We make lifting and handling tools for robots and sell them through dealers. Press shops ask them for a magnetic gripper, switched by compressed air, to pick steel blanks off a stack.

1. Tear-off force at least 1,500 N on clean, flat 10 mm mild steel at 20 °C. Working load 500 N, square to the face.
2. If air or power fails, a held blank stays held. There is no electric supply at the gripper.
3. Air is filtered and dried, 4 bar at most. On release, a 1 kg blank must drop by its own weight.
4. Each switching takes at most 0.6 s, and a full cycle at most 2 litres of free air.
5. This is the 100 mm size: the frame's places take a body 100 mm square. Height at most 80 mm, mass at most 1.8 kg.
6. Grippers stand in rows at 110 mm pitch, so hoses and switch must be reached from one side.
7. It must bolt to customers' frames in three ways: one central M10 on top; four M6 on an 80 mm square on top; four M6 on 60 x 40 mm in one side.
8. Air connections are G1/8. The usual T-slot cylinder switch must be able to report "released".
9. It works at 0 to 60 °C among oil mist and steel chips. Full air pressure with no blank under it must do no harm.
10. A dealer's workshop must be able to change the seals.
11. We expect 400 a year. Works cost should stay under €300, with at most €3,000 of tooling.
12. We have lathes, machining centres, a sheet-metal shop, a welding bay and an assembly bench. Regular suppliers cover castings, mouldings, rubber, magnets, plating, anodising, printed parts and standard hardware.

The designer's answer:

**What it must hold, and what it must let go**

1. **Load cases.** The working load is 500 N, or 51 kg, and 1,500 N gives a factor of 3. Release is harder than holding. A usual set of magnets should pull about 1,600 N; with about 40 N of seal friction (both estimates) and 7 N of weight, the air must lift 1,650 N. The cap has two cases of its own: 4 bar inside with no blank outside, and air plus magnets pressing down on it together.

**Switching a magnet without electricity**

2. **Permanent magnets that slide.** They hold without air or power. Lowered, they grip; raised, they let go. A spring that lifts them would drop the load when air fails. One that lowers them would add to the release force. So there is no spring: air moves the magnets both ways, and their own pull keeps them down on the work.

3. **No piston rod.** Floor, magnets and back plate take 19.3 mm. A separate cylinder above needs the 24 mm stroke twice, and with a 10 mm piston and a 5 mm roof that is 82 mm, over the limit of 80. I put the magnets on the piston itself: 19.3 + 21 (piston) + 24 + 0.7 (clearance) + 5 (roof) = 70 mm.

4. **Bore 85 mm.** Release at 4 bar needs at least √(4 x 1,650 / (π x 0.4)) = 72.5 mm. The 6 mm deep switch slot in a 100 mm body limits the bore to less than 88 mm. At 85 mm, 1.5 mm of wall remains behind the slot, and the thrust is 0.4 x π x 85²/4 = 2,270 N. Release starts at about 1,650/567 = 2.9 bar.

**Getting 1,500 N through a closed floor**

5. **Magnet ring.** Over an 80 mm ring, 1,500 N needs a mean field of √(2μ₀F/A) = 0.87 T. Eight plain wedges would be cheaper, but too much flux leaks between neighbours. I set a bar, magnetised across, between each two wedges to steer the flux to the front. The estimate is 1,530 N with the weakest N45, still to be tested. All poles share one shape, shouldered at both ends, so turning one over gives the other polarity. That and the plain block bars serve the cost aim.

6. **Floor 2.05 mm, stainless steel 316.** It must be non-magnetic, or it would short the flux, and it must withstand sliding blanks. With 4 bar over the 81 mm well, the rim sees 0.75 x 0.4 x 40.5²/2.05² = 117 MPa, against a yield of about 200. A 1.5 mm floor would reach 219 MPa.

7. **Air gap 0.2 mm.** The carrier's rim lands on a rigid step in the cap, since a soft stop would let the gap wander. Floor, rim, ledge and magnet tolerances add up to 0.12 mm, which leaves 0.08 mm if the bond line keeps its 0.05 mm. The carrier's hub stands 0.1 mm off the floor, so a floor pressed in by a chip meets aluminium before magnets.

8. **Stroke 24 mm.** Poles follow each other every 22 mm at the mean radius of 28 mm, so the pull falls roughly as e^(−2πz/22). A 15 mm stroke would leave about 22 N, and a 1 kg blank would hang on. At 24 mm about 2 N remains. The air swept is 2 x 136 cm³ x 5 bar absolute = 1.36 litres.

**Guiding a piston that is pulled off centre**

9. **Two acetal bands, 16.5 mm apart.** A blank under half the face pulls 750 N about 17 mm off centre. That is 12.8 N m, or 770 N on each band. The bands stand 0.2 mm proud and have 0.1 mm of radial play, so the metal stays off the bore.

10. **One O-ring, 78 x 3.5, near the crown.** It seals both ways, squeezed 11%. There it stays between the port entries over the whole stroke, and above the grooves in the lower bore.

11. **A key against turning.** A 4 mm acetal key runs in a half-round keyway and keeps a bar magnet facing the switch slot.

12. **Air under a landed piston.** The lower port feeds a groove in the bore wall, past the lower band. A notch in the carrier's rim leads on to the floor, so air reaches the underside even when the rim is seated.

13. **Stops and speed.** Throttles of 2 and 1.5 mm aim at 60 mm/s, or 0.4 s a stroke. At the top, a 1.5 mm nitrile bumper meets the roof's boss.

**A body for three ways of mounting**

14. **Housing in one piece, 6061-T6.** In steel it would weigh about 1.8 kg by itself. A separate top cover would add a seal and a joint in the load path. The boss keeps the M10 blind and also stops the piston. Ports and slot share the front face; the side mounting is at the back. A die-casting tool would break the €3,000 limit, so I cut the housing from billet.

15. **Cap on an M95 x 1.5 thread.** A ring of M4 screws and an O-ring groove 2.7 mm wide don't both fit in the 7.5 mm wall at the flats: they leave 0.8 mm for three walls. Tightened to 80 N m, the thread gives about 5 kN of preload. Against it stand 2.9 kN of air over the O-ring's 96 mm seat, or 2,270 + 1,500 = 3,770 N on the step.

**Making**

- Housing: billet turned, hollowed round its boss on the mill, bored and threaded on the lathe, squared, slotted, tapped, anodised red.
- Screw cap: turned, drilled, passivated. Step and floor are cut in one chucking.
- Piston: turned, hard anodised.
- Magnet carrier: turned from both sides, pockets milled, hard anodised.
- Back plate: laser-cut from 3 mm S235, zinc plated.
- Guide bands and key: turned acetal.
- Bumper: cut with a steel-rule die, which is cheap tooling.
- Label: laser-cut polyester film.
- Bought: magnets, two O-rings, one M6 x 14 countersunk screw.

**Assembly and service**

1. Bond the poles into the carrier from the back, then lay in the back plate.
2. Push the bars in from the front, cure, and pull-test the unit.
3. Fit the lower band and the key.
4. Fit bumper, O-ring and upper band to the piston.
5. Join piston and magnet unit with the M6 screw at 5 N m. That clamps with about 5/(0.2 x 0.006) = 4.2 kN, against 1.6 kN of magnet pull.
6. Push the piston into the housing, key in line with the keyway, and leave it raised.
7. Fit the cap's O-ring and screw on the greased cap with a pin driver.
8. Leak-test, measure the tear-off force, and stick on the label.

The gripper has no cables inside. Two hoses meet the front ports, and the switch's cable leaves by the slot's open end. For service the cap comes off and the piston draws out with its seal.

**Check against the brief**

- Tear-off 1,500 N: missed at the worst sizes, by estimate. The 1,530 N is for nominal sizes; tolerances can put the magnets 0.13 mm further from the steel, which leaves 1,530 x e^(−2π x 0.13/22) = 1,474 N. A 1.9 mm floor, at 136 MPa, should win that back. It isn't in the model yet, and must be worked out and tested before release.
- Working load 500 N: to be tested with it. Along the face only friction holds, about a fifth as much.
- Held without air or power: met by the permanent magnets, provided the customer's valve doesn't feed the lower port when power fails. A spring-return valve can do just that and drop the blank, so the manual demands one that then vents both ports or stays as it was: a 5/3 valve with a vented centre, or a 5/2 valve with two coils and no spring.
- Release at 4 bar: met on thrust, 2,270 N against 1,650 N. The drop of a 1 kg blank is to be tested.
- 0.6 s and 2 litres: to be tested; estimates are 0.4 to 0.5 s, and 1.6 litres with dead spaces.
- Size: met, 100 x 100 x 70 mm, where 80 mm of height is allowed.
- Mass: met, about 1.6 kg by adding up the pieces, against 1.8 kg.
- Mountings and G1/8 ports: met, with one M10 and four M6 on 80 x 80 mm on top, four M6 on 60 x 40 mm at the back, and two ports. Access from one side: met for the hoses, and for a switch that drops in through the slot's mouth; one that slides in from the end has only the 10 mm gap between neighbours.
- Switch signal: to be tested.
- 0 to 60 °C, oil mist and chips: to be tested. Hot magnets lose about a tenth of their pull, so the factor falls to about 2.7.
- Pressure with no blank: met for the floor, at 117 MPa against about 200; to be worked out, then tested, for the piston's crown.
- Seal change: met, with a pin driver.
- €300: not costed; magnet prices and machining times must be added up before release. One pole shape, block bars and standard O-rings serve it.
- Tooling: not costed; only the bumper needs a die, whose price is still to be asked.

Weak spots still open: the thrust bends the piston's crown round its spigot once a cycle, which needs a fatigue sum and then a life test. If the sum fails, the 4.2 mm under the bumper must grow. The cap's well has no drain, so the air must be dry. The landing is metal on metal and relies on the throttles.

design.py (build123d, millimetres) builds the pieces and their assembly, and ends with product, the parts list, where each made piece names the folder of its shop programs. Its other words: bodies: what moves as one, the first standing still; joins: how the copies of a body hold; joints: a tree, each at 0 in the pose drawn; flexible: thin and springy; stops: copies that meet at the end of a range; order: each copy with the way it comes from, and how far; show: about six seconds of the product at work; stands: false if it is held, hung or bolted down; mounted: what a wall, door or bench holds; part_of: the larger machine; carries: the load of its use; yearly: how many are made in a year; spec: the ratings, loads, sizes and flows of such a product; drives: what moves each axis; tools: tool points with their payload; tolerances: datums, sizes and fits that matter, by piece.

FILE: design.py
"""Pneumatically switched permanent-magnet gripper, 100 mm size, drawn switched on.

A rodless double-acting piston carries an eight-pole magnet. Air at the upper port sets it down over the thin
floor of the cap, and steel is held; air at the lower port lifts it, and the steel is let go.
"""
import math

from build123d import *

# Whole gripper
HEIGHT = 70  # gripping face to mounting face
BORE = 85  # H8
STROKE = 24
PRESSURE = 4  # bar, at most
TEAR_OFF = 1500  # N at least, on clean flat 10 mm mild steel at 20 C; the piston overcomes it and its own friction from about 3 bar
WORKING_LOAD = 500  # N, a third of that, square to the face; along the face only friction holds, about a fifth as much
DRILL_POINT = 140  # of blind holes that have no flat bottom
TAP_LEAD = 2.5  # pitches that a tap runs on past the full thread
LEAD_IN = 20  # degrees, wherever a seal enters
EDGE = 0.3  # small lead-in chamfers

# Threads: major diameter, pitch, tap drill
M6 = (6, 1, 5)
M10 = (10, 1.5, 8.5)
G1_8 = (9.728, 0.907, 8.8)  # ISO 228 pipe thread G1/8
M95 = (95, 1.5, 93.5)  # ISO 261 fine thread between cap and housing

# Screw cap; origin in the middle of the gripping face. It is greased and tightened on the lower flange to 80 N m by its
# pin holes, with the piston raised. That is 5 kN of preload against 2.9 kN of air, so it needs no threadlocker and comes off for service.
CAP_D = 100
CAP_H = 17
CAP_R = 1  # round the gripping face
FLOOR = 2.05  # bears the full pressure with no work under it, at about half its yield stress
WELL_D, WELL_R = 81, 2  # the magnets sink into it; its large corner eases the floor's rim
STEP_Z = 4  # the magnet carrier lands here
RELIEF_D, RELIEF_W, RELIEF_R = 95.4, 2.5, 1.2  # thread relief
MOUTH_D, MOUTH_DEPTH = 96, 4.6  # pilots the thread, and the O-ring seals in it
MOUTH_LEAD = 1.5  # opens wider than the O-ring
THREAD_TOP = CAP_H - MOUTH_DEPTH - (MOUTH_D - M95[0]) / 2
PIN_HOLES, PIN_PCD, PIN_D, PIN_DEPTH = 4, 88, 4, 2.5  # in the thick rim of the gripping face, for a pin driver

# Housing; origin in the middle of the lower flange's underside, where the cap seats
SIDE = 100
CORNER_D = 128
BODY_H = HEIGHT - CAP_H
LOWER_T = 26.5
UPPER_T = 14
WAIST_D = 97
WAIST_R = 0.5
SPIGOT_L = 12.7
SPIGOT_CHAMFER = 1.2
COLLAR_D, COLLAR_L = MOUTH_D - 0.2, 1.7  # backs the O-ring
GLAND_D, GLAND_W = 92.9, 2.7  # O-ring groove, which is also the thread's run-out
ORING_ID, ORING_CORD = 92, 2
BORE_LEAD = 2
ROOF_T = 5
BOSS_D, BOSS_T = 26, 21  # keeps the M10 blind and stops the piston
BOSS_R = 1
ROOF_Z, BOSS_Z = BODY_H - ROOF_T, BODY_H - BOSS_T
CENTRE_THREAD, CENTRE_DRILL = 13, 19  # depths of the central M10: full thread, core
TOP_PITCH = 80  # four M6 through the upper flange
BACK_PITCH = (60, 40)  # four M6 in the back face
BACK_THREAD, BACK_DRILL = 10, 14  # full thread, core
PORT_X = 30
PORT_INSET = 7  # from the top and from the underside
PORT_Z = (PORT_INSET, BODY_H - PORT_INSET)  # off, on
PORT_THREAD, PORT_DRILL = 8, 12  # full thread for an ISO 1179 stud, core
# The drillings from the ports into the bore are the throttles: the piston sinks on the air that leaves by the lower one,
# and lands at 0.06 m/s (under 0.2 if both sides were vented before).
ORIFICES = [(1.5, PORT_Z[0], 20), (2, ROOF_Z - 0.2, 24)]  # diameter, height, depth: off, on
# Two half-round grooves run up the lower part of the bore, and end below the seal's travel.
AIRWAY = (3.5, BORE / 2, -45)  # diameter, radius, angle: leads the lower port's air down past the guide band
KEYWAY = (5, BORE / 2 - 0.4, -135)  # keeps the piston from turning, so that a bar magnet always faces the sensor slot
KEY_D, KEY_Z = 4, 6.7  # the key that runs in it, and its height above the gripping face
GROOVE_END = KEY_Z + KEY_D / 2 + STROKE + 0.5 - CAP_H
RECESS_W, RECESS_DEPTH = 0.6, 0.4  # round the bore, so that the seal passes the grooves' ends on a ramp as it goes in
SLOT_Z = 21  # the usual T-slot for cylinder switches
SLOT_MOUTH, SLOT_LIP = 5.4, 2.7
SLOT_W, SLOT_DEPTH = 6.5, 6

# Magnet system: eight poles of N45 (type SH, which keeps its strength at 70 C), north and south in turn.
# A bar between each two, magnetised across, steers their flux down through the floor (Halbach ring) and keeps it away from the top.
# It pulls 1530 N with the weakest N45, and 1600 N as a rule.
POLES = 8
POLE_T, POLE_R = 14, 2  # height, and radius of the outer corners
POLE_BODY, POLE_END = (80, 2), (78, 3)  # ring diameter and nose radius; both ends are set back, which leaves a shoulder
POLE_STEP = 3  # from each face to its shoulder
BAR_L, BAR_W, BAR_H, BAR_FROM = 29.5, 6, 11.5, 9.2  # length, width, height, radius of the inner end
BAR_TO = BAR_FROM + BAR_L
MAGNET_CHAMFER = 0.3
GLUE_LINE, BOND = 0.1, 0.05  # epoxy beside the magnets, and on their seats
AIR_GAP = 0.2  # between magnets and floor when on
GAP_BAND, SEAT_BAND = 0.02, 0.03  # plus or minus: the turned faces that set that gap; the gripping face and the magnets' seats
POLE_FACE_Z = FLOOR + AIR_GAP

# Back plate; origin in the middle of the face that the poles are bonded to
PLATE_D, PLATE_T, PLATE_HOLE = 82, 3, 19.5
PLATE_Z = POLE_FACE_Z + POLE_T + BOND

# Magnet carrier; origin in the middle of the rim that lands on the cap's step. A ring and a hub, joined by spokes.
# The poles go into pockets from the back, and are shut in between ledges and the plate. The bars go into pockets from
# the front, where the poles draw them up against the spokes, with or without work.
PISTON_D = BORE - 0.6  # of carrier and piston
RIM_EDGE = 0.2
LEDGE_Z = POLE_FACE_Z + POLE_STEP - BOND - STEP_Z
SPOKE_Z = POLE_FACE_Z + BAR_H + BOND - STEP_Z
PLATE_SEAT_Z = PLATE_Z - STEP_Z
PLATE_SEAT_D, CARRIER_H = PLATE_D + 0.3, PLATE_SEAT_Z + 2.5
BAR_POCKET_L, BAR_POCKET_W, BAR_POCKET_R = BAR_L + 1.2, BAR_W + 1, 2.1  # its corners place the bar
ANVIL_D, ANVIL_GAP = 25, 0.1  # the hub backs the floor before it can reach the magnets, if a chip presses it in
ANVIL_Z = FLOOR + ANVIL_GAP - STEP_Z
PILOT_D, PILOT_Z = 12, 3  # takes the piston's spigot
NOTCH_W, NOTCH_DEPTH = 4, 1.6  # lets the air under the landed rim
KEY_L, KEY_PRESS = PISTON_D / 2 + KEY_D / 2 - BAR_TO, 0.06  # it is pressed in until it stands on a bar's end
SCREW_L = 14  # ISO 10642 M6 through the hub, tightened to 5 N m
SCREW_HEAD_D, SCREW_HEAD_H, SCREW_KEY = 13.44, 3.72, 4
SCREW_HOLE, SCREW_SUNK = 6.6, 0.2
COUNTERSINK_D = SCREW_HEAD_D + 2 * SCREW_SUNK

# Piston; origin in the middle of the face that lies on the back plate
PISTON_Z, PISTON_H = PLATE_Z + PLATE_T, 21
STEM_D, STEM_L = PILOT_D - 0.1, PISTON_Z - STEP_Z - PILOT_Z - 0.4  # the spigot
ROOT_R = 3  # one wide fillet, in the plate's hole: the crown bends here each time it bears on the bumper
SCREW_THREAD, SCREW_DRILL = 9.5, 13.5  # full thread, core; blind, so that no air crosses the piston
BAND_W, BAND_T = 5, 1.2  # two guide bands keep the metal off the bore under a one-sided pull
BAND_OD, BAND_SPLIT, BAND_PLAY = BORE - 0.2, 3, 0.2
BAND_ID = BAND_OD - 2 * BAND_T
LOWER_BAND = (BAND_ID, 5.6, BAND_W + BAND_PLAY)  # groove in the carrier: diameter, lower flank, width
UPPER_BAND = (BAND_ID, 6.8, BAND_W + BAND_PLAY)  # groove in the piston
SEAL_ID, SEAL_CORD = 78, 3.5  # greased O-ring, which seals both ways and stays between the ports
SEAL_GROOVE = (78.8, 15, 4.6)  # pneumatic gland: squeezed 11%, filled to 67%
CROWN_LEAD = 1
POCKET_D, POCKET_Z, POCKET_R = 72, 6.5, 1  # lightens the crown
SEAT_D = 30  # for the bumper
BUMPER_OD, BUMPER_ID, BUMPER_T = SEAT_D - 1, 10, 1.5
SEAT_Z = CAP_H + BOSS_Z - STROKE - BUMPER_T - PISTON_Z

# Type label, blank
LABEL_T = 0.3  # laminated, thicker than a plain film
LABEL_H = BODY_H - UPPER_T - LOWER_T - 2 * WAIST_R
LABEL_ARC, LABEL_R = 120, 1.5  # degrees round the waist, and its corners

THRUST = PRESSURE / 10 * math.pi * BORE**2 / 4  # N
LEAD = math.tan(math.radians(LEAD_IN))
BELOW = (Align.CENTER, Align.CENTER, Align.MAX)
ABOVE = (Align.CENTER, Align.CENTER, Align.MIN)


def on_circle(radius, degrees):
    return radius * math.cos(math.radians(degrees)), radius * math.sin(math.radians(degrees))


def point_length(d):
    """Length of a drill's point."""
    return d / 2 / math.tan(math.radians(DRILL_POINT / 2))


def tap_depth(size, full):
    """How deep the tap goes to leave this much full thread."""
    return full + TAP_LEAD * size[1]


def tapped_hole(size, full, core_depth, flat=False):
    """A blind thread over its drilled core, going down from the origin."""
    major, core, depth = size[0] / 2, size[2] / 2, tap_depth(size, full)
    with BuildPart(mode=Mode.PRIVATE) as hole:
        with BuildSketch(Plane.XZ):
            Polygon((0, 0), (0, -core_depth - (0 if flat else point_length(size[2]))), (core, -core_depth), (core, -depth),
                    (major, -depth), (major, 0), align=None)
        revolve(axis=Axis.Z)
    return hole.part


def corners(sketch, *points):
    """The sketch's vertices at these points."""
    return [v for v in sketch.vertices() if any(math.dist((v.X, v.Y), p) < 0.01 for p in points)]


def pole_outline(ring_d, nose_r, room=0):
    """A pole's outline about +x, between two bars, with this much room all round."""
    half = math.pi / POLES
    tip = (BAR_W / 2 + GLUE_LINE - room) / math.sin(half)
    with BuildSketch(mode=Mode.PRIVATE) as outline:
        Polygon((tip, 0), (tip + ring_d, -ring_d * math.tan(half)), (tip + ring_d, ring_d * math.tan(half)), align=None)
        Circle(ring_d / 2 + room, mode=Mode.INTERSECT)
        fillet([v for v in outline.vertices() if abs(v.Y) > 1], POLE_R + room)
        fillet(corners(outline, (tip, 0)), nose_r + room)
    return outline.sketch


def make_housing():
    rim, waist, bore, end = CORNER_D / 2, WAIST_D / 2, BORE / 2, -SPIGOT_L
    upper, gland, thread = BODY_H - UPPER_T, -COLLAR_L - GLAND_W, M95[0] / 2
    high, low, ramp = GROOVE_END, GROOVE_END - RECESS_W, RECESS_DEPTH / LEAD
    centre_hole = tapped_hole(M10, CENTRE_THREAD, CENTRE_DRILL, flat=True)
    back_hole = tapped_hole(M6, BACK_THREAD, BACK_DRILL)
    port = tapped_hole(G1_8, PORT_THREAD, PORT_DRILL, flat=True)
    with BuildPart() as housing:
        with BuildSketch(Plane.XZ) as section:
            Polygon((0, BODY_H), (0, BOSS_Z), (BOSS_D / 2, BOSS_Z), (BOSS_D / 2, ROOF_Z), (bore, ROOF_Z),  # roof
                    (bore, high + ramp), (bore + RECESS_DEPTH, high), (bore + RECESS_DEPTH, low), (bore, low - ramp),  # recess
                    (bore, end + BORE_LEAD), (bore + BORE_LEAD * LEAD, end),  # lead-in
                    (thread - SPIGOT_CHAMFER, end), (thread, end + SPIGOT_CHAMFER), (thread, gland),  # spigot
                    (GLAND_D / 2, gland), (GLAND_D / 2, -COLLAR_L), (COLLAR_D / 2, -COLLAR_L), (COLLAR_D / 2, 0),
                    (rim, 0), (rim, LOWER_T), (waist, LOWER_T), (waist, upper), (rim, upper), (rim, BODY_H),  # flanges
                    align=None)
            fillet(corners(section, (waist, LOWER_T), (waist, upper)), WAIST_R)
            fillet(corners(section, (BOSS_D / 2, ROOF_Z), (bore, ROOF_Z)), BOSS_R)
        revolve(axis=Axis.Z)
        Box(SIDE, SIDE, 2 * HEIGHT, mode=Mode.INTERSECT)  # four flats

        with BuildSketch(Plane.XY.offset(end)):  # airway and keyway
            for d, radius, angle in (AIRWAY, KEYWAY):
                with PolarLocations(radius, 1, angle):
                    Circle(d / 2)
        extrude(amount=GROOVE_END - end, mode=Mode.SUBTRACT)

        with BuildSketch(Plane.YZ):  # sensor slot
            with Locations((-SIDE / 2, SLOT_Z)):
                Rectangle(SLOT_DEPTH, SLOT_MOUTH, align=(Align.MIN, Align.CENTER))
            with Locations((-SIDE / 2 + SLOT_LIP, SLOT_Z)):
                Rectangle(SLOT_DEPTH - SLOT_LIP, SLOT_W, align=(Align.MIN, Align.CENTER))
        extrude(amount=SIDE / 2, both=True, mode=Mode.SUBTRACT)

        with Locations((0, 0, BODY_H)):  # mounting threads on top
            add(centre_hole, mode=Mode.SUBTRACT)
            with GridLocations(TOP_PITCH, TOP_PITCH, 2, 2):
                Cylinder(M6[0] / 2, UPPER_T, align=BELOW, mode=Mode.SUBTRACT)

        with Locations(Plane((0, SIDE / 2, BODY_H / 2), x_dir=(-1, 0, 0), z_dir=(0, 1, 0))):  # side mounting
            with GridLocations(*BACK_PITCH, 2, 2):
                add(back_hole, mode=Mode.SUBTRACT)

        with Locations(Plane.XZ.offset(SIDE / 2)):  # air ports
            with Locations(*[(PORT_X, z) for z in PORT_Z]):
                add(port, mode=Mode.SUBTRACT)
            for d, z, depth in ORIFICES:
                with Locations((PORT_X, z)):
                    Cylinder(d / 2, depth, align=BELOW, mode=Mode.SUBTRACT)
    return housing.part


def make_cap():
    rim, mouth, thread, relief = CAP_D / 2, MOUTH_D / 2, M95[0] / 2, RELIEF_D / 2
    with BuildPart() as cap:
        with BuildSketch(Plane.XZ) as section:
            Polygon((0, 0), (rim, 0), (rim, CAP_H),
                    (mouth + MOUTH_LEAD * LEAD, CAP_H), (mouth, CAP_H - MOUTH_LEAD), (mouth, CAP_H - MOUTH_DEPTH),  # seal face
                    (thread, THREAD_TOP), (thread, STEP_Z + RELIEF_W),  # thread
                    (relief, STEP_Z + RELIEF_W), (relief, STEP_Z), (0, STEP_Z), align=None)  # step
            fillet(corners(section, (rim, 0)), CAP_R)
            fillet(corners(section, (relief, STEP_Z)), RELIEF_R)
            with Locations((0, FLOOR)):  # well
                RectangleRounded(WELL_D, CAP_H, WELL_R, align=(Align.CENTER, Align.MIN), mode=Mode.SUBTRACT)
        revolve(axis=Axis.Z)
        with PolarLocations(PIN_PCD / 2, PIN_HOLES):
            Cylinder(PIN_D / 2, PIN_DEPTH, align=ABOVE, mode=Mode.SUBTRACT)
    return cap.part


def make_piston():
    rim, stem = PISTON_D / 2, STEM_D / 2
    screw_hole = tapped_hole(M6, SCREW_THREAD, SCREW_DRILL, flat=True)
    with BuildPart() as piston:
        with BuildSketch(Plane.XZ) as section:
            Polygon((0, -STEM_L), (stem, -STEM_L), (stem, 0),  # spigot
                    (rim, 0), (rim, PISTON_H - CROWN_LEAD), (rim - CROWN_LEAD * LEAD, PISTON_H),
                    (POCKET_D / 2, PISTON_H), (POCKET_D / 2, POCKET_Z), (SEAT_D / 2, POCKET_Z), (SEAT_D / 2, SEAT_Z), (0, SEAT_Z),  # crown
                    align=None)
            fillet(corners(section, (stem, 0)), ROOT_R)
            fillet(corners(section, (POCKET_D / 2, POCKET_Z)), POCKET_R)
            chamfer(corners(section, (stem, -STEM_L), (rim, 0), (SEAT_D / 2, POCKET_Z), (POCKET_D / 2, PISTON_H)), EDGE)
            for d, z, width in (UPPER_BAND, SEAL_GROOVE):
                with Locations((d / 2, z)):
                    Rectangle(rim - d / 2, width, align=Align.MIN, mode=Mode.SUBTRACT)
        revolve(axis=Axis.Z)
        with Locations((0, 0, -STEM_L)):
            add(screw_hole, rotation=(180, 0, 0), mode=Mode.SUBTRACT)
    return piston.part


def make_magnet_carrier():
    """The bars' pockets lie at 0, 45, 90 ... degrees, the poles' between them."""
    rim, seat, anvil, pilot, hole = PISTON_D / 2, PLATE_SEAT_D / 2, ANVIL_D / 2, PILOT_D / 2, SCREW_HOLE / 2
    band_d, band_z, band_w = LOWER_BAND
    window, pocket = pole_outline(*POLE_END, GLUE_LINE), pole_outline(*POLE_BODY, GLUE_LINE)
    with BuildPart() as carrier:
        with BuildSketch(Plane.XZ) as section:
            Polygon((hole, ANVIL_Z + COUNTERSINK_D / 2 - hole), (COUNTERSINK_D / 2, ANVIL_Z), (anvil, ANVIL_Z), (anvil, 0),  # hub
                    (rim, 0), (rim, CARRIER_H), (seat, CARRIER_H), (seat, PLATE_SEAT_Z),  # ring
                    (pilot, PLATE_SEAT_Z), (pilot, PILOT_Z), (hole, PILOT_Z), align=None)
            chamfer(corners(section, (rim, 0)), RIM_EDGE)
            chamfer(corners(section, (rim, CARRIER_H), (seat, CARRIER_H), (pilot, PLATE_SEAT_Z)), EDGE)
            with Locations((band_d / 2, band_z)):
                Rectangle(rim - band_d / 2, band_w, align=Align.MIN, mode=Mode.SUBTRACT)
        revolve(axis=Axis.Z)

        for outline, floor in ((window, ANVIL_Z), (pocket, LEDGE_Z)):  # for the poles
            with BuildSketch(Plane.XY.offset(floor)):
                with PolarLocations(0, POLES, 180 / POLES):
                    add(outline)
            extrude(amount=PLATE_SEAT_Z - floor, mode=Mode.SUBTRACT)

        with BuildSketch(Plane.XY.offset(ANVIL_Z)):  # for the bars
            with PolarLocations(BAR_FROM + BAR_L / 2, POLES):
                RectangleRounded(BAR_POCKET_L, BAR_POCKET_W, BAR_POCKET_R)
        extrude(amount=SPOKE_Z - ANVIL_Z, mode=Mode.SUBTRACT)

        with PolarLocations(rim, 1, AIRWAY[2]):  # air notch
            Box(2 * BAR_W, NOTCH_W, NOTCH_DEPTH, align=ABOVE, mode=Mode.SUBTRACT)
        with Locations((0, 0, KEY_Z - STEP_Z)):  # the key's seat
            with PolarLocations(rim, 1, KEYWAY[2]):
                Cylinder(KEY_D / 2, 2 * KEY_L, rotation=(0, 90, 0), mode=Mode.SUBTRACT)
    return carrier.part


def make_guide_key():
    r = (KEY_D + KEY_PRESS) / 2
    with BuildPart() as key:
        with BuildSketch(Plane.XZ):
            with BuildLine():
                Polyline((0, KEY_L), (0, 0), (r - EDGE, 0), (r, EDGE), (r, KEY_L - r))
                CenterArc((0, KEY_L - r), r, 0, 90)
            make_face()
        revolve(axis=Axis.Z)
    return key.part


def make_back_plate():
    with BuildPart() as plate:
        with BuildSketch():
            Circle(PLATE_D / 2)
            Circle(PLATE_HOLE / 2, mode=Mode.SUBTRACT)
        extrude(amount=PLATE_T)
    return plate.part


def make_guide_band():
    with BuildPart() as band:
        with BuildSketch():
            Circle(BAND_OD / 2)
            Circle(BAND_ID / 2, mode=Mode.SUBTRACT)
            Rectangle(BAND_OD, BAND_SPLIT, align=(Align.MAX, Align.CENTER), mode=Mode.SUBTRACT)  # split
        extrude(amount=BAND_W)
    return band.part


def make_bumper():
    with BuildPart() as bumper:
        with BuildSketch():
            Circle(BUMPER_OD / 2)
            Circle(BUMPER_ID / 2, mode=Mode.SUBTRACT)
        extrude(amount=BUMPER_T)
    return bumper.part


def make_label():
    """Wrapped round the z axis, from +x on."""
    with BuildPart() as label:
        with BuildSketch(Plane.XZ):
            with Locations((WAIST_D / 2, 0)):
                Rectangle(LABEL_T, LABEL_H, align=Align.MIN)
        revolve(axis=Axis.Z, revolution_arc=LABEL_ARC)
        fillet(label.edges().sort_by(SortBy.LENGTH)[:4], LABEL_R)
    return label.part


def make_pole_magnet():
    """One pole about +x, north up; turned over, it is the next pole."""
    end, body = pole_outline(*POLE_END), pole_outline(*POLE_BODY)
    with BuildPart() as magnet:
        extrude(end, amount=POLE_T / 2, both=True)
        chamfer(magnet.faces().filter_by(Plane.XY).edges(), MAGNET_CHAMFER)
        extrude(body, amount=POLE_T / 2 - POLE_STEP, both=True)
    return magnet.part


def make_bar_magnet():
    """North toward +y; turned over, it is the next bar."""
    with BuildPart() as magnet:
        Box(BAR_L, BAR_W, BAR_H)
        chamfer(magnet.edges(), MAGNET_CHAMFER)
    return magnet.part


def make_piston_seal():
    """In the middle of its groove, drawn unsqueezed."""
    with BuildPart() as ring:
        Torus((SEAL_GROOVE[0] + BORE) / 4, SEAL_CORD / 2)
    return ring.part


def make_cap_o_ring():
    """In the middle of its groove, drawn unsqueezed."""
    with BuildPart() as ring:
        Torus((GLAND_D + MOUTH_D) / 4, ORING_CORD / 2)
    return ring.part


def make_plate_screw():
    with BuildPart() as screw:
        with BuildSketch(Plane.XZ):
            Polygon((0, 0), (0, -SCREW_L), (M6[2] / 2, -SCREW_L), (M6[0] / 2, -SCREW_L + M6[1] / 2), (M6[0] / 2, -SCREW_HEAD_H),
                    (SCREW_HEAD_D / 2, 0), align=None)
        revolve(axis=Axis.Z)
        with BuildSketch():
            RegularPolygon(SCREW_KEY / 2, 6, major_radius=False)
        extrude(amount=-0.6 * SCREW_KEY, mode=Mode.SUBTRACT)
    return screw.part


def planned_thread(size, male, start, end):
    return {"male": male, "d": size[0], "pitch": size[1], "from": list(start), "to": list(end)}


if __name__ == "__main__":
    pole, bar, band = make_pole_magnet(), make_bar_magnet(), make_guide_band()
    assembly = Compound(children=[
        Location((0, 0, CAP_H)) * make_housing(),  # Housing-1
        Location((0, 0, 0)) * make_cap(),  # Screw cap-1
        Location((0, 0, CAP_H - COLLAR_L - GLAND_W / 2)) * make_cap_o_ring(),  # Cap O-ring-1
        Location((0, 0, CAP_H + LOWER_T + WAIST_R), (0, 0, -90 - LABEL_ARC / 2)) * make_label(),  # Label-1
        Location((0, 0, PISTON_Z)) * make_piston(),  # Piston-1
        Location((0, 0, STEP_Z)) * make_magnet_carrier(),  # Magnet carrier-1
        Location((0, 0, PLATE_Z)) * make_back_plate(),  # Back plate-1
        Location((0, 0, STEP_Z + ANVIL_Z + SCREW_SUNK), (180, 0, 0)) * make_plate_screw(),  # Plate screw-1
        Rot(0, 0, KEYWAY[2]) * Location((BAR_TO, 0, KEY_Z), (0, 90, 0)) * make_guide_key(),  # Guide key-1
        *[Rot(0, 0, (k + 0.5) * 360 / POLES) * Location((0, 0, POLE_FACE_Z + POLE_T / 2), (180 * k, 0, 0)) * pole for k in range(POLES)],  # Pole magnet
        *[Rot(0, 0, (k + 1) * 360 / POLES) * Location((BAR_FROM + BAR_L / 2, 0, POLE_FACE_Z + BAR_H / 2), (180 * k, 0, 0)) * bar
          for k in range(POLES)],  # Bar magnet
        *[Location((0, 0, z + BAND_PLAY / 2)) * band for z in (STEP_Z + LOWER_BAND[1], PISTON_Z + UPPER_BAND[1])],  # Guide band
        Location((0, 0, PISTON_Z + SEAL_GROOVE[1] + SEAL_GROOVE[2] / 2)) * make_piston_seal(),  # Piston seal-1
        Location((0, 0, PISTON_Z + SEAT_Z)) * make_bumper(),  # Bumper-1
    ])

POLE_MAGNETS = [f"Pole magnet-{k + 1}" for k in range(POLES)]
BAR_MAGNETS = [f"Bar magnet-{k + 1}" for k in range(POLES)]
KEY_WAY_IN = [*on_circle(1, KEYWAY[2]), 0]
UNDER_RIM = [*on_circle(BAR_TO + 1, AIRWAY[2]), STEP_Z]
UP, DOWN = [0, 0, 1], [0, 0, -1]
GENERAL = "ISO 2768-mK"

# Supply: filtered, dried air (ISO 8573-1, 7:4:4) at 4 bar from a 5/3 or 5/2 valve on the robot, one line to each G1/8 port.
# A cycle sweeps 1.36 litres of free air, and takes about 1.6 with the dead spaces; a stroke takes 0.4 to 0.5 s.
# Upper port: on. Lower port: off. With both vented, the magnets hold themselves down on the work and the seal's
# friction holds the raised piston; an emergency stop must not feed the lower port.
# The gripper has no electric part. The user's cylinder switch sits in the middle of the T-slot and reports "off":
# the raised bar magnet gives about 40 mT along the slot there, the lowered one under 1.5.
product = {
    "name": "Pneumatic magnetic gripper, 100 mm",
    "yearly": 400,
    "part_of": "robot's end-of-arm tool",
    "stands": False,
    "mounted": ["Housing-1"],
    "pieces": {
        "Housing": {"folder": "housing", "material": "aluminium 6061-T6", "finish": "#c4222e anodised aluminium",
                    "threads": [planned_thread(M95, True, (0, 0, SPIGOT_CHAMFER - SPIGOT_L), (0, 0, -COLLAR_L - GLAND_W)),
                                *[planned_thread(G1_8, False, (PORT_X, -SIDE / 2, z), (PORT_X, tap_depth(G1_8, PORT_THREAD) - SIDE / 2, z))
                                  for z in PORT_Z]]},
        "Screw cap": {"folder": "screw_cap", "material": "stainless steel 316", "finish": "stainless steel",  # 316L
                      "threads": [planned_thread(M95, False, (0, 0, THREAD_TOP), (0, 0, STEP_Z + RELIEF_W))]},
        "Piston": {"folder": "piston", "material": "aluminium 6061-T6", "finish": "grey anodised aluminium"},
        "Magnet carrier": {"folder": "magnet_carrier", "material": "aluminium 6061-T6", "finish": "grey anodised aluminium"},
        "Guide key": {"folder": "guide_key", "material": "acetal (POM)", "finish": "white plastic"},
        "Back plate": {"folder": "back_plate", "material": "mild steel S235", "finish": "zinc steel"},
        "Guide band": {"folder": "guide_band", "material": "acetal (POM)", "finish": "white plastic", "flexible": True},
        "Bumper": {"folder": "bumper", "material": "rubber NBR", "finish": "black rubber"},
        "Label": {"folder": "label", "material": "PET", "finish": "white plastic", "flexible": True},
        "Pole magnet": {"bought": f"shouldered wedge magnet ground to the drawing, {POLE_T} high: flanks at 45 degrees, each {BAR_W / 2 + GLUE_LINE:g} inside "
                                  f"its radius; back R{POLE_BODY[0] / 2:g}, nose R{POLE_BODY[1]}, corners R{POLE_R}; both ends set back to back R{POLE_END[0] / 2:g}, "
                                  f"nose R{POLE_END[1]} over {POLE_STEP}; neodymium N45SH, to 0.05, magnetised along, epoxy coated",
                        "material": "neodymium", "finish": "dark grey paint", "grams": 40},
        "Bar magnet": {"bought": f"block magnet {BAR_L} x {BAR_H} x {BAR_W}, neodymium N45SH, ground to 0.05, magnetised across, epoxy coated",
                       "material": "neodymium", "finish": "dark grey paint", "grams": 15.2},
        "Piston seal": {"bought": f"ORING {SEAL_ID}x{SEAL_CORD}", "material": "rubber NBR"},
        "Cap O-ring": {"bought": f"ORING {ORING_ID}x{ORING_CORD}", "material": "rubber NBR"},
        "Plate screw": {"bought": f"ISO10642 M6x{SCREW_L}", "material": "stainless steel 304", "finish": "stainless steel"},
    },
    "tolerances": {  # after coating: what seals, what guides, and what sets the air gap
        "Housing": {"general": GENERAL, "datums": [[CAP_D / 2 - 1, 0, 0]], "features": [
            {"at": [0, 0, SLOT_Z], "d": BORE, "size": "H8", "ra": 0.4},
            {"at": [0, 0, -COLLAR_L - GLAND_W / 2], "d": GLAND_D, "size": "js10", "ra": 1.6},
            {"at": [0, 0, -COLLAR_L / 2], "d": COLLAR_D, "size": "js10"}]},
        "Screw cap": {"general": GENERAL, "datums": [[BORE / 2, 0, STEP_Z]], "features": [
            {"at": [WELL_D / 4, 0, FLOOR], "place": GAP_BAND},
            {"at": [WELL_D / 4, 0, 0], "place": SEAT_BAND},
            {"at": [0, 0, CAP_H - MOUTH_DEPTH / 2], "d": MOUTH_D, "size": "JS10", "ra": 0.8}]},
        "Magnet carrier": {"general": GENERAL, "datums": [[BAR_FROM + BAR_L / 2, 0, PLATE_SEAT_Z]], "features": [
            {"at": [WELL_D / 2, 0, 0], "place": GAP_BAND},
            {"at": [COUNTERSINK_D / 2 + 1, 0, ANVIL_Z], "place": GAP_BAND},
            {"at": [*on_circle((POLE_BODY[0] + POLE_END[0]) / 4, 180 / POLES), LEDGE_Z], "place": SEAT_BAND},
            {"at": [BAR_FROM + BAR_L / 2, 0, SPOKE_Z], "place": SEAT_BAND},
            {"at": [0, 0, LOWER_BAND[1] / 2], "d": PISTON_D, "size": "js10"}]},
        "Piston": {"general": GENERAL, "features": [
            {"at": [0, 0, SEAL_GROOVE[1] + SEAL_GROOVE[2] / 2], "d": SEAL_GROOVE[0], "size": "js10", "ra": 1.6},
            {"at": [0, 0, UPPER_BAND[1] / 2], "d": PISTON_D, "size": "js10"}]},
        "Guide band": {"general": GENERAL, "features": [{"at": [0, 0, BAND_W / 2], "d": BAND_OD, "size": "js9"}]},  # before it is split
    },
    "bodies": {
        "body": ["Housing-1", "Screw cap-1", "Cap O-ring-1", "Label-1"],
        "magnet piston": ["Piston-1", "Magnet carrier-1", "Back plate-1", "Plate screw-1", "Guide key-1", *POLE_MAGNETS, *BAR_MAGNETS,
                          "Guide band-1", "Guide band-2", "Piston seal-1", "Bumper-1"],
    },
    "joins": [  # the plate screw also takes medium threadlocker, which a key undoes
        ["Label-1", "Housing-1", "glue"],  # self-adhesive
        ["Guide key-1", "Magnet carrier-1", "press"],
        ["Bumper-1", "Piston-1", "glue"],
        *[[name, "Back plate-1", "glue"] for name in POLE_MAGNETS],
        *[[name, "Magnet carrier-1", "glue"] for name in POLE_MAGNETS + BAR_MAGNETS],
    ],
    "joints": [{"name": "switch", "type": "slide", "on": "body", "moves": "magnet piston",
                "at": [0, 0, PISTON_Z], "axis": UP, "range": [0, STROKE]}],
    "stops": [{"joint": "switch", "at": 0, "between": ["Magnet carrier-1", "Screw cap-1"]},  # rigid, since it sets the air gap
              {"joint": "switch", "at": STROKE, "between": ["Bumper-1", "Housing-1"]}],
    "drives": [{"joint": "switch", "by": ["Housing-1", "Piston-1"], "rated": round(0.95 * THRUST), "peak": round(THRUST), "speed": 60}],  # throttled air cylinder
    "tools": [{"on": "Screw cap-1", "at": [0, 0, 0], "payload_kg": round(WORKING_LOAD / 9.81)}],
    "carries": [{"on": ["Screw cap-1"], "newtons": WORKING_LOAD}],
    "order": [
        {"group": "magnet unit", "steps": [  # cured and pull-tested by itself
            {"put": ["Magnet carrier-1"]},
            {"put": POLE_MAGNETS, "from": UP, "travel": 25},
            {"put": ["Back plate-1"], "from": UP, "travel": 35},
            {"put": BAR_MAGNETS, "from": DOWN, "travel": 25},  # pushed in half way, each draws itself home
            {"put": ["Guide band-1"], "from": UP, "travel": 20},  # both bands are sprung open over their lands
            {"put": ["Guide key-1"], "from": KEY_WAY_IN, "travel": 15},
        ]},
        {"group": "magnet piston", "steps": [
            {"put": ["Piston-1"]},
            {"put": ["Bumper-1"], "from": UP, "travel": 40},
            {"put": ["Piston seal-1"], "from": UP, "travel": 20},  # stretched over the crown
            {"put": ["Guide band-2"], "from": DOWN, "travel": 25},
            {"put": ["@magnet unit"], "from": DOWN, "travel": 45},
            {"put": ["Plate screw-1"], "from": DOWN, "travel": 30},
        ]},
        {"put": ["Housing-1"]},
        {"put": ["@magnet piston"], "from": DOWN, "travel": 85},  # with the key in line with the keyway
        {"put": ["Cap O-ring-1"], "from": DOWN, "travel": 20},
        {"put": ["Screw cap-1"], "from": DOWN, "travel": 220},  # screwed on by a straight pin driver
        {"put": ["Label-1"], "from": [0, -1, 0], "travel": 35},
    ],
    "show": [
        {"move": {"switch": STROKE}, "seconds": 1},
        {"move": {"switch": STROKE}, "seconds": 0.5},
        {"move": {"switch": 0}, "seconds": 1},
        {"move": {"switch": 0}, "seconds": 1.5},
        {"move": {"switch": STROKE}, "seconds": 1},
        {"move": {"switch": 0}, "seconds": 1},
    ],
    "spec": {
        "size": [SIDE, SIDE, HEIGHT],
        "grams": 1500,
        "mates": [["Housing-1", "G1/8"], ["Housing-1", "M10"], ["Housing-1", "M6"]],
        "work": [{"drive": "switch", "by": "fluid", "out": "switch", "travel": STROKE, "newtons": TEAR_OFF, "rated": round(THRUST)}],
        "loads": [{"in": "Housing-1", "bar": PRESSURE}, {"in": "Screw cap-1", "bar": PRESSURE},
                  {"on": "Screw cap-1", "newtons": round(THRUST) + TEAR_OFF, "way": DOWN, "at": [0, 0, STEP_Z]}],  # air and magnets, on the step
        "flows": [
            {"of": "air", "bar": PRESSURE, "in": [PORT_X, 2 - SIDE / 2, CAP_H + PORT_Z[1]], "out": [0, 25, CAP_H + BOSS_Z], "bore": ORIFICES[1][0]},
            {"of": "air", "bar": PRESSURE, "in": [PORT_X, 2 - SIDE / 2, CAP_H + PORT_Z[0]], "out": UNDER_RIM, "bore": ORIFICES[0][0]},
        ],
    },
}
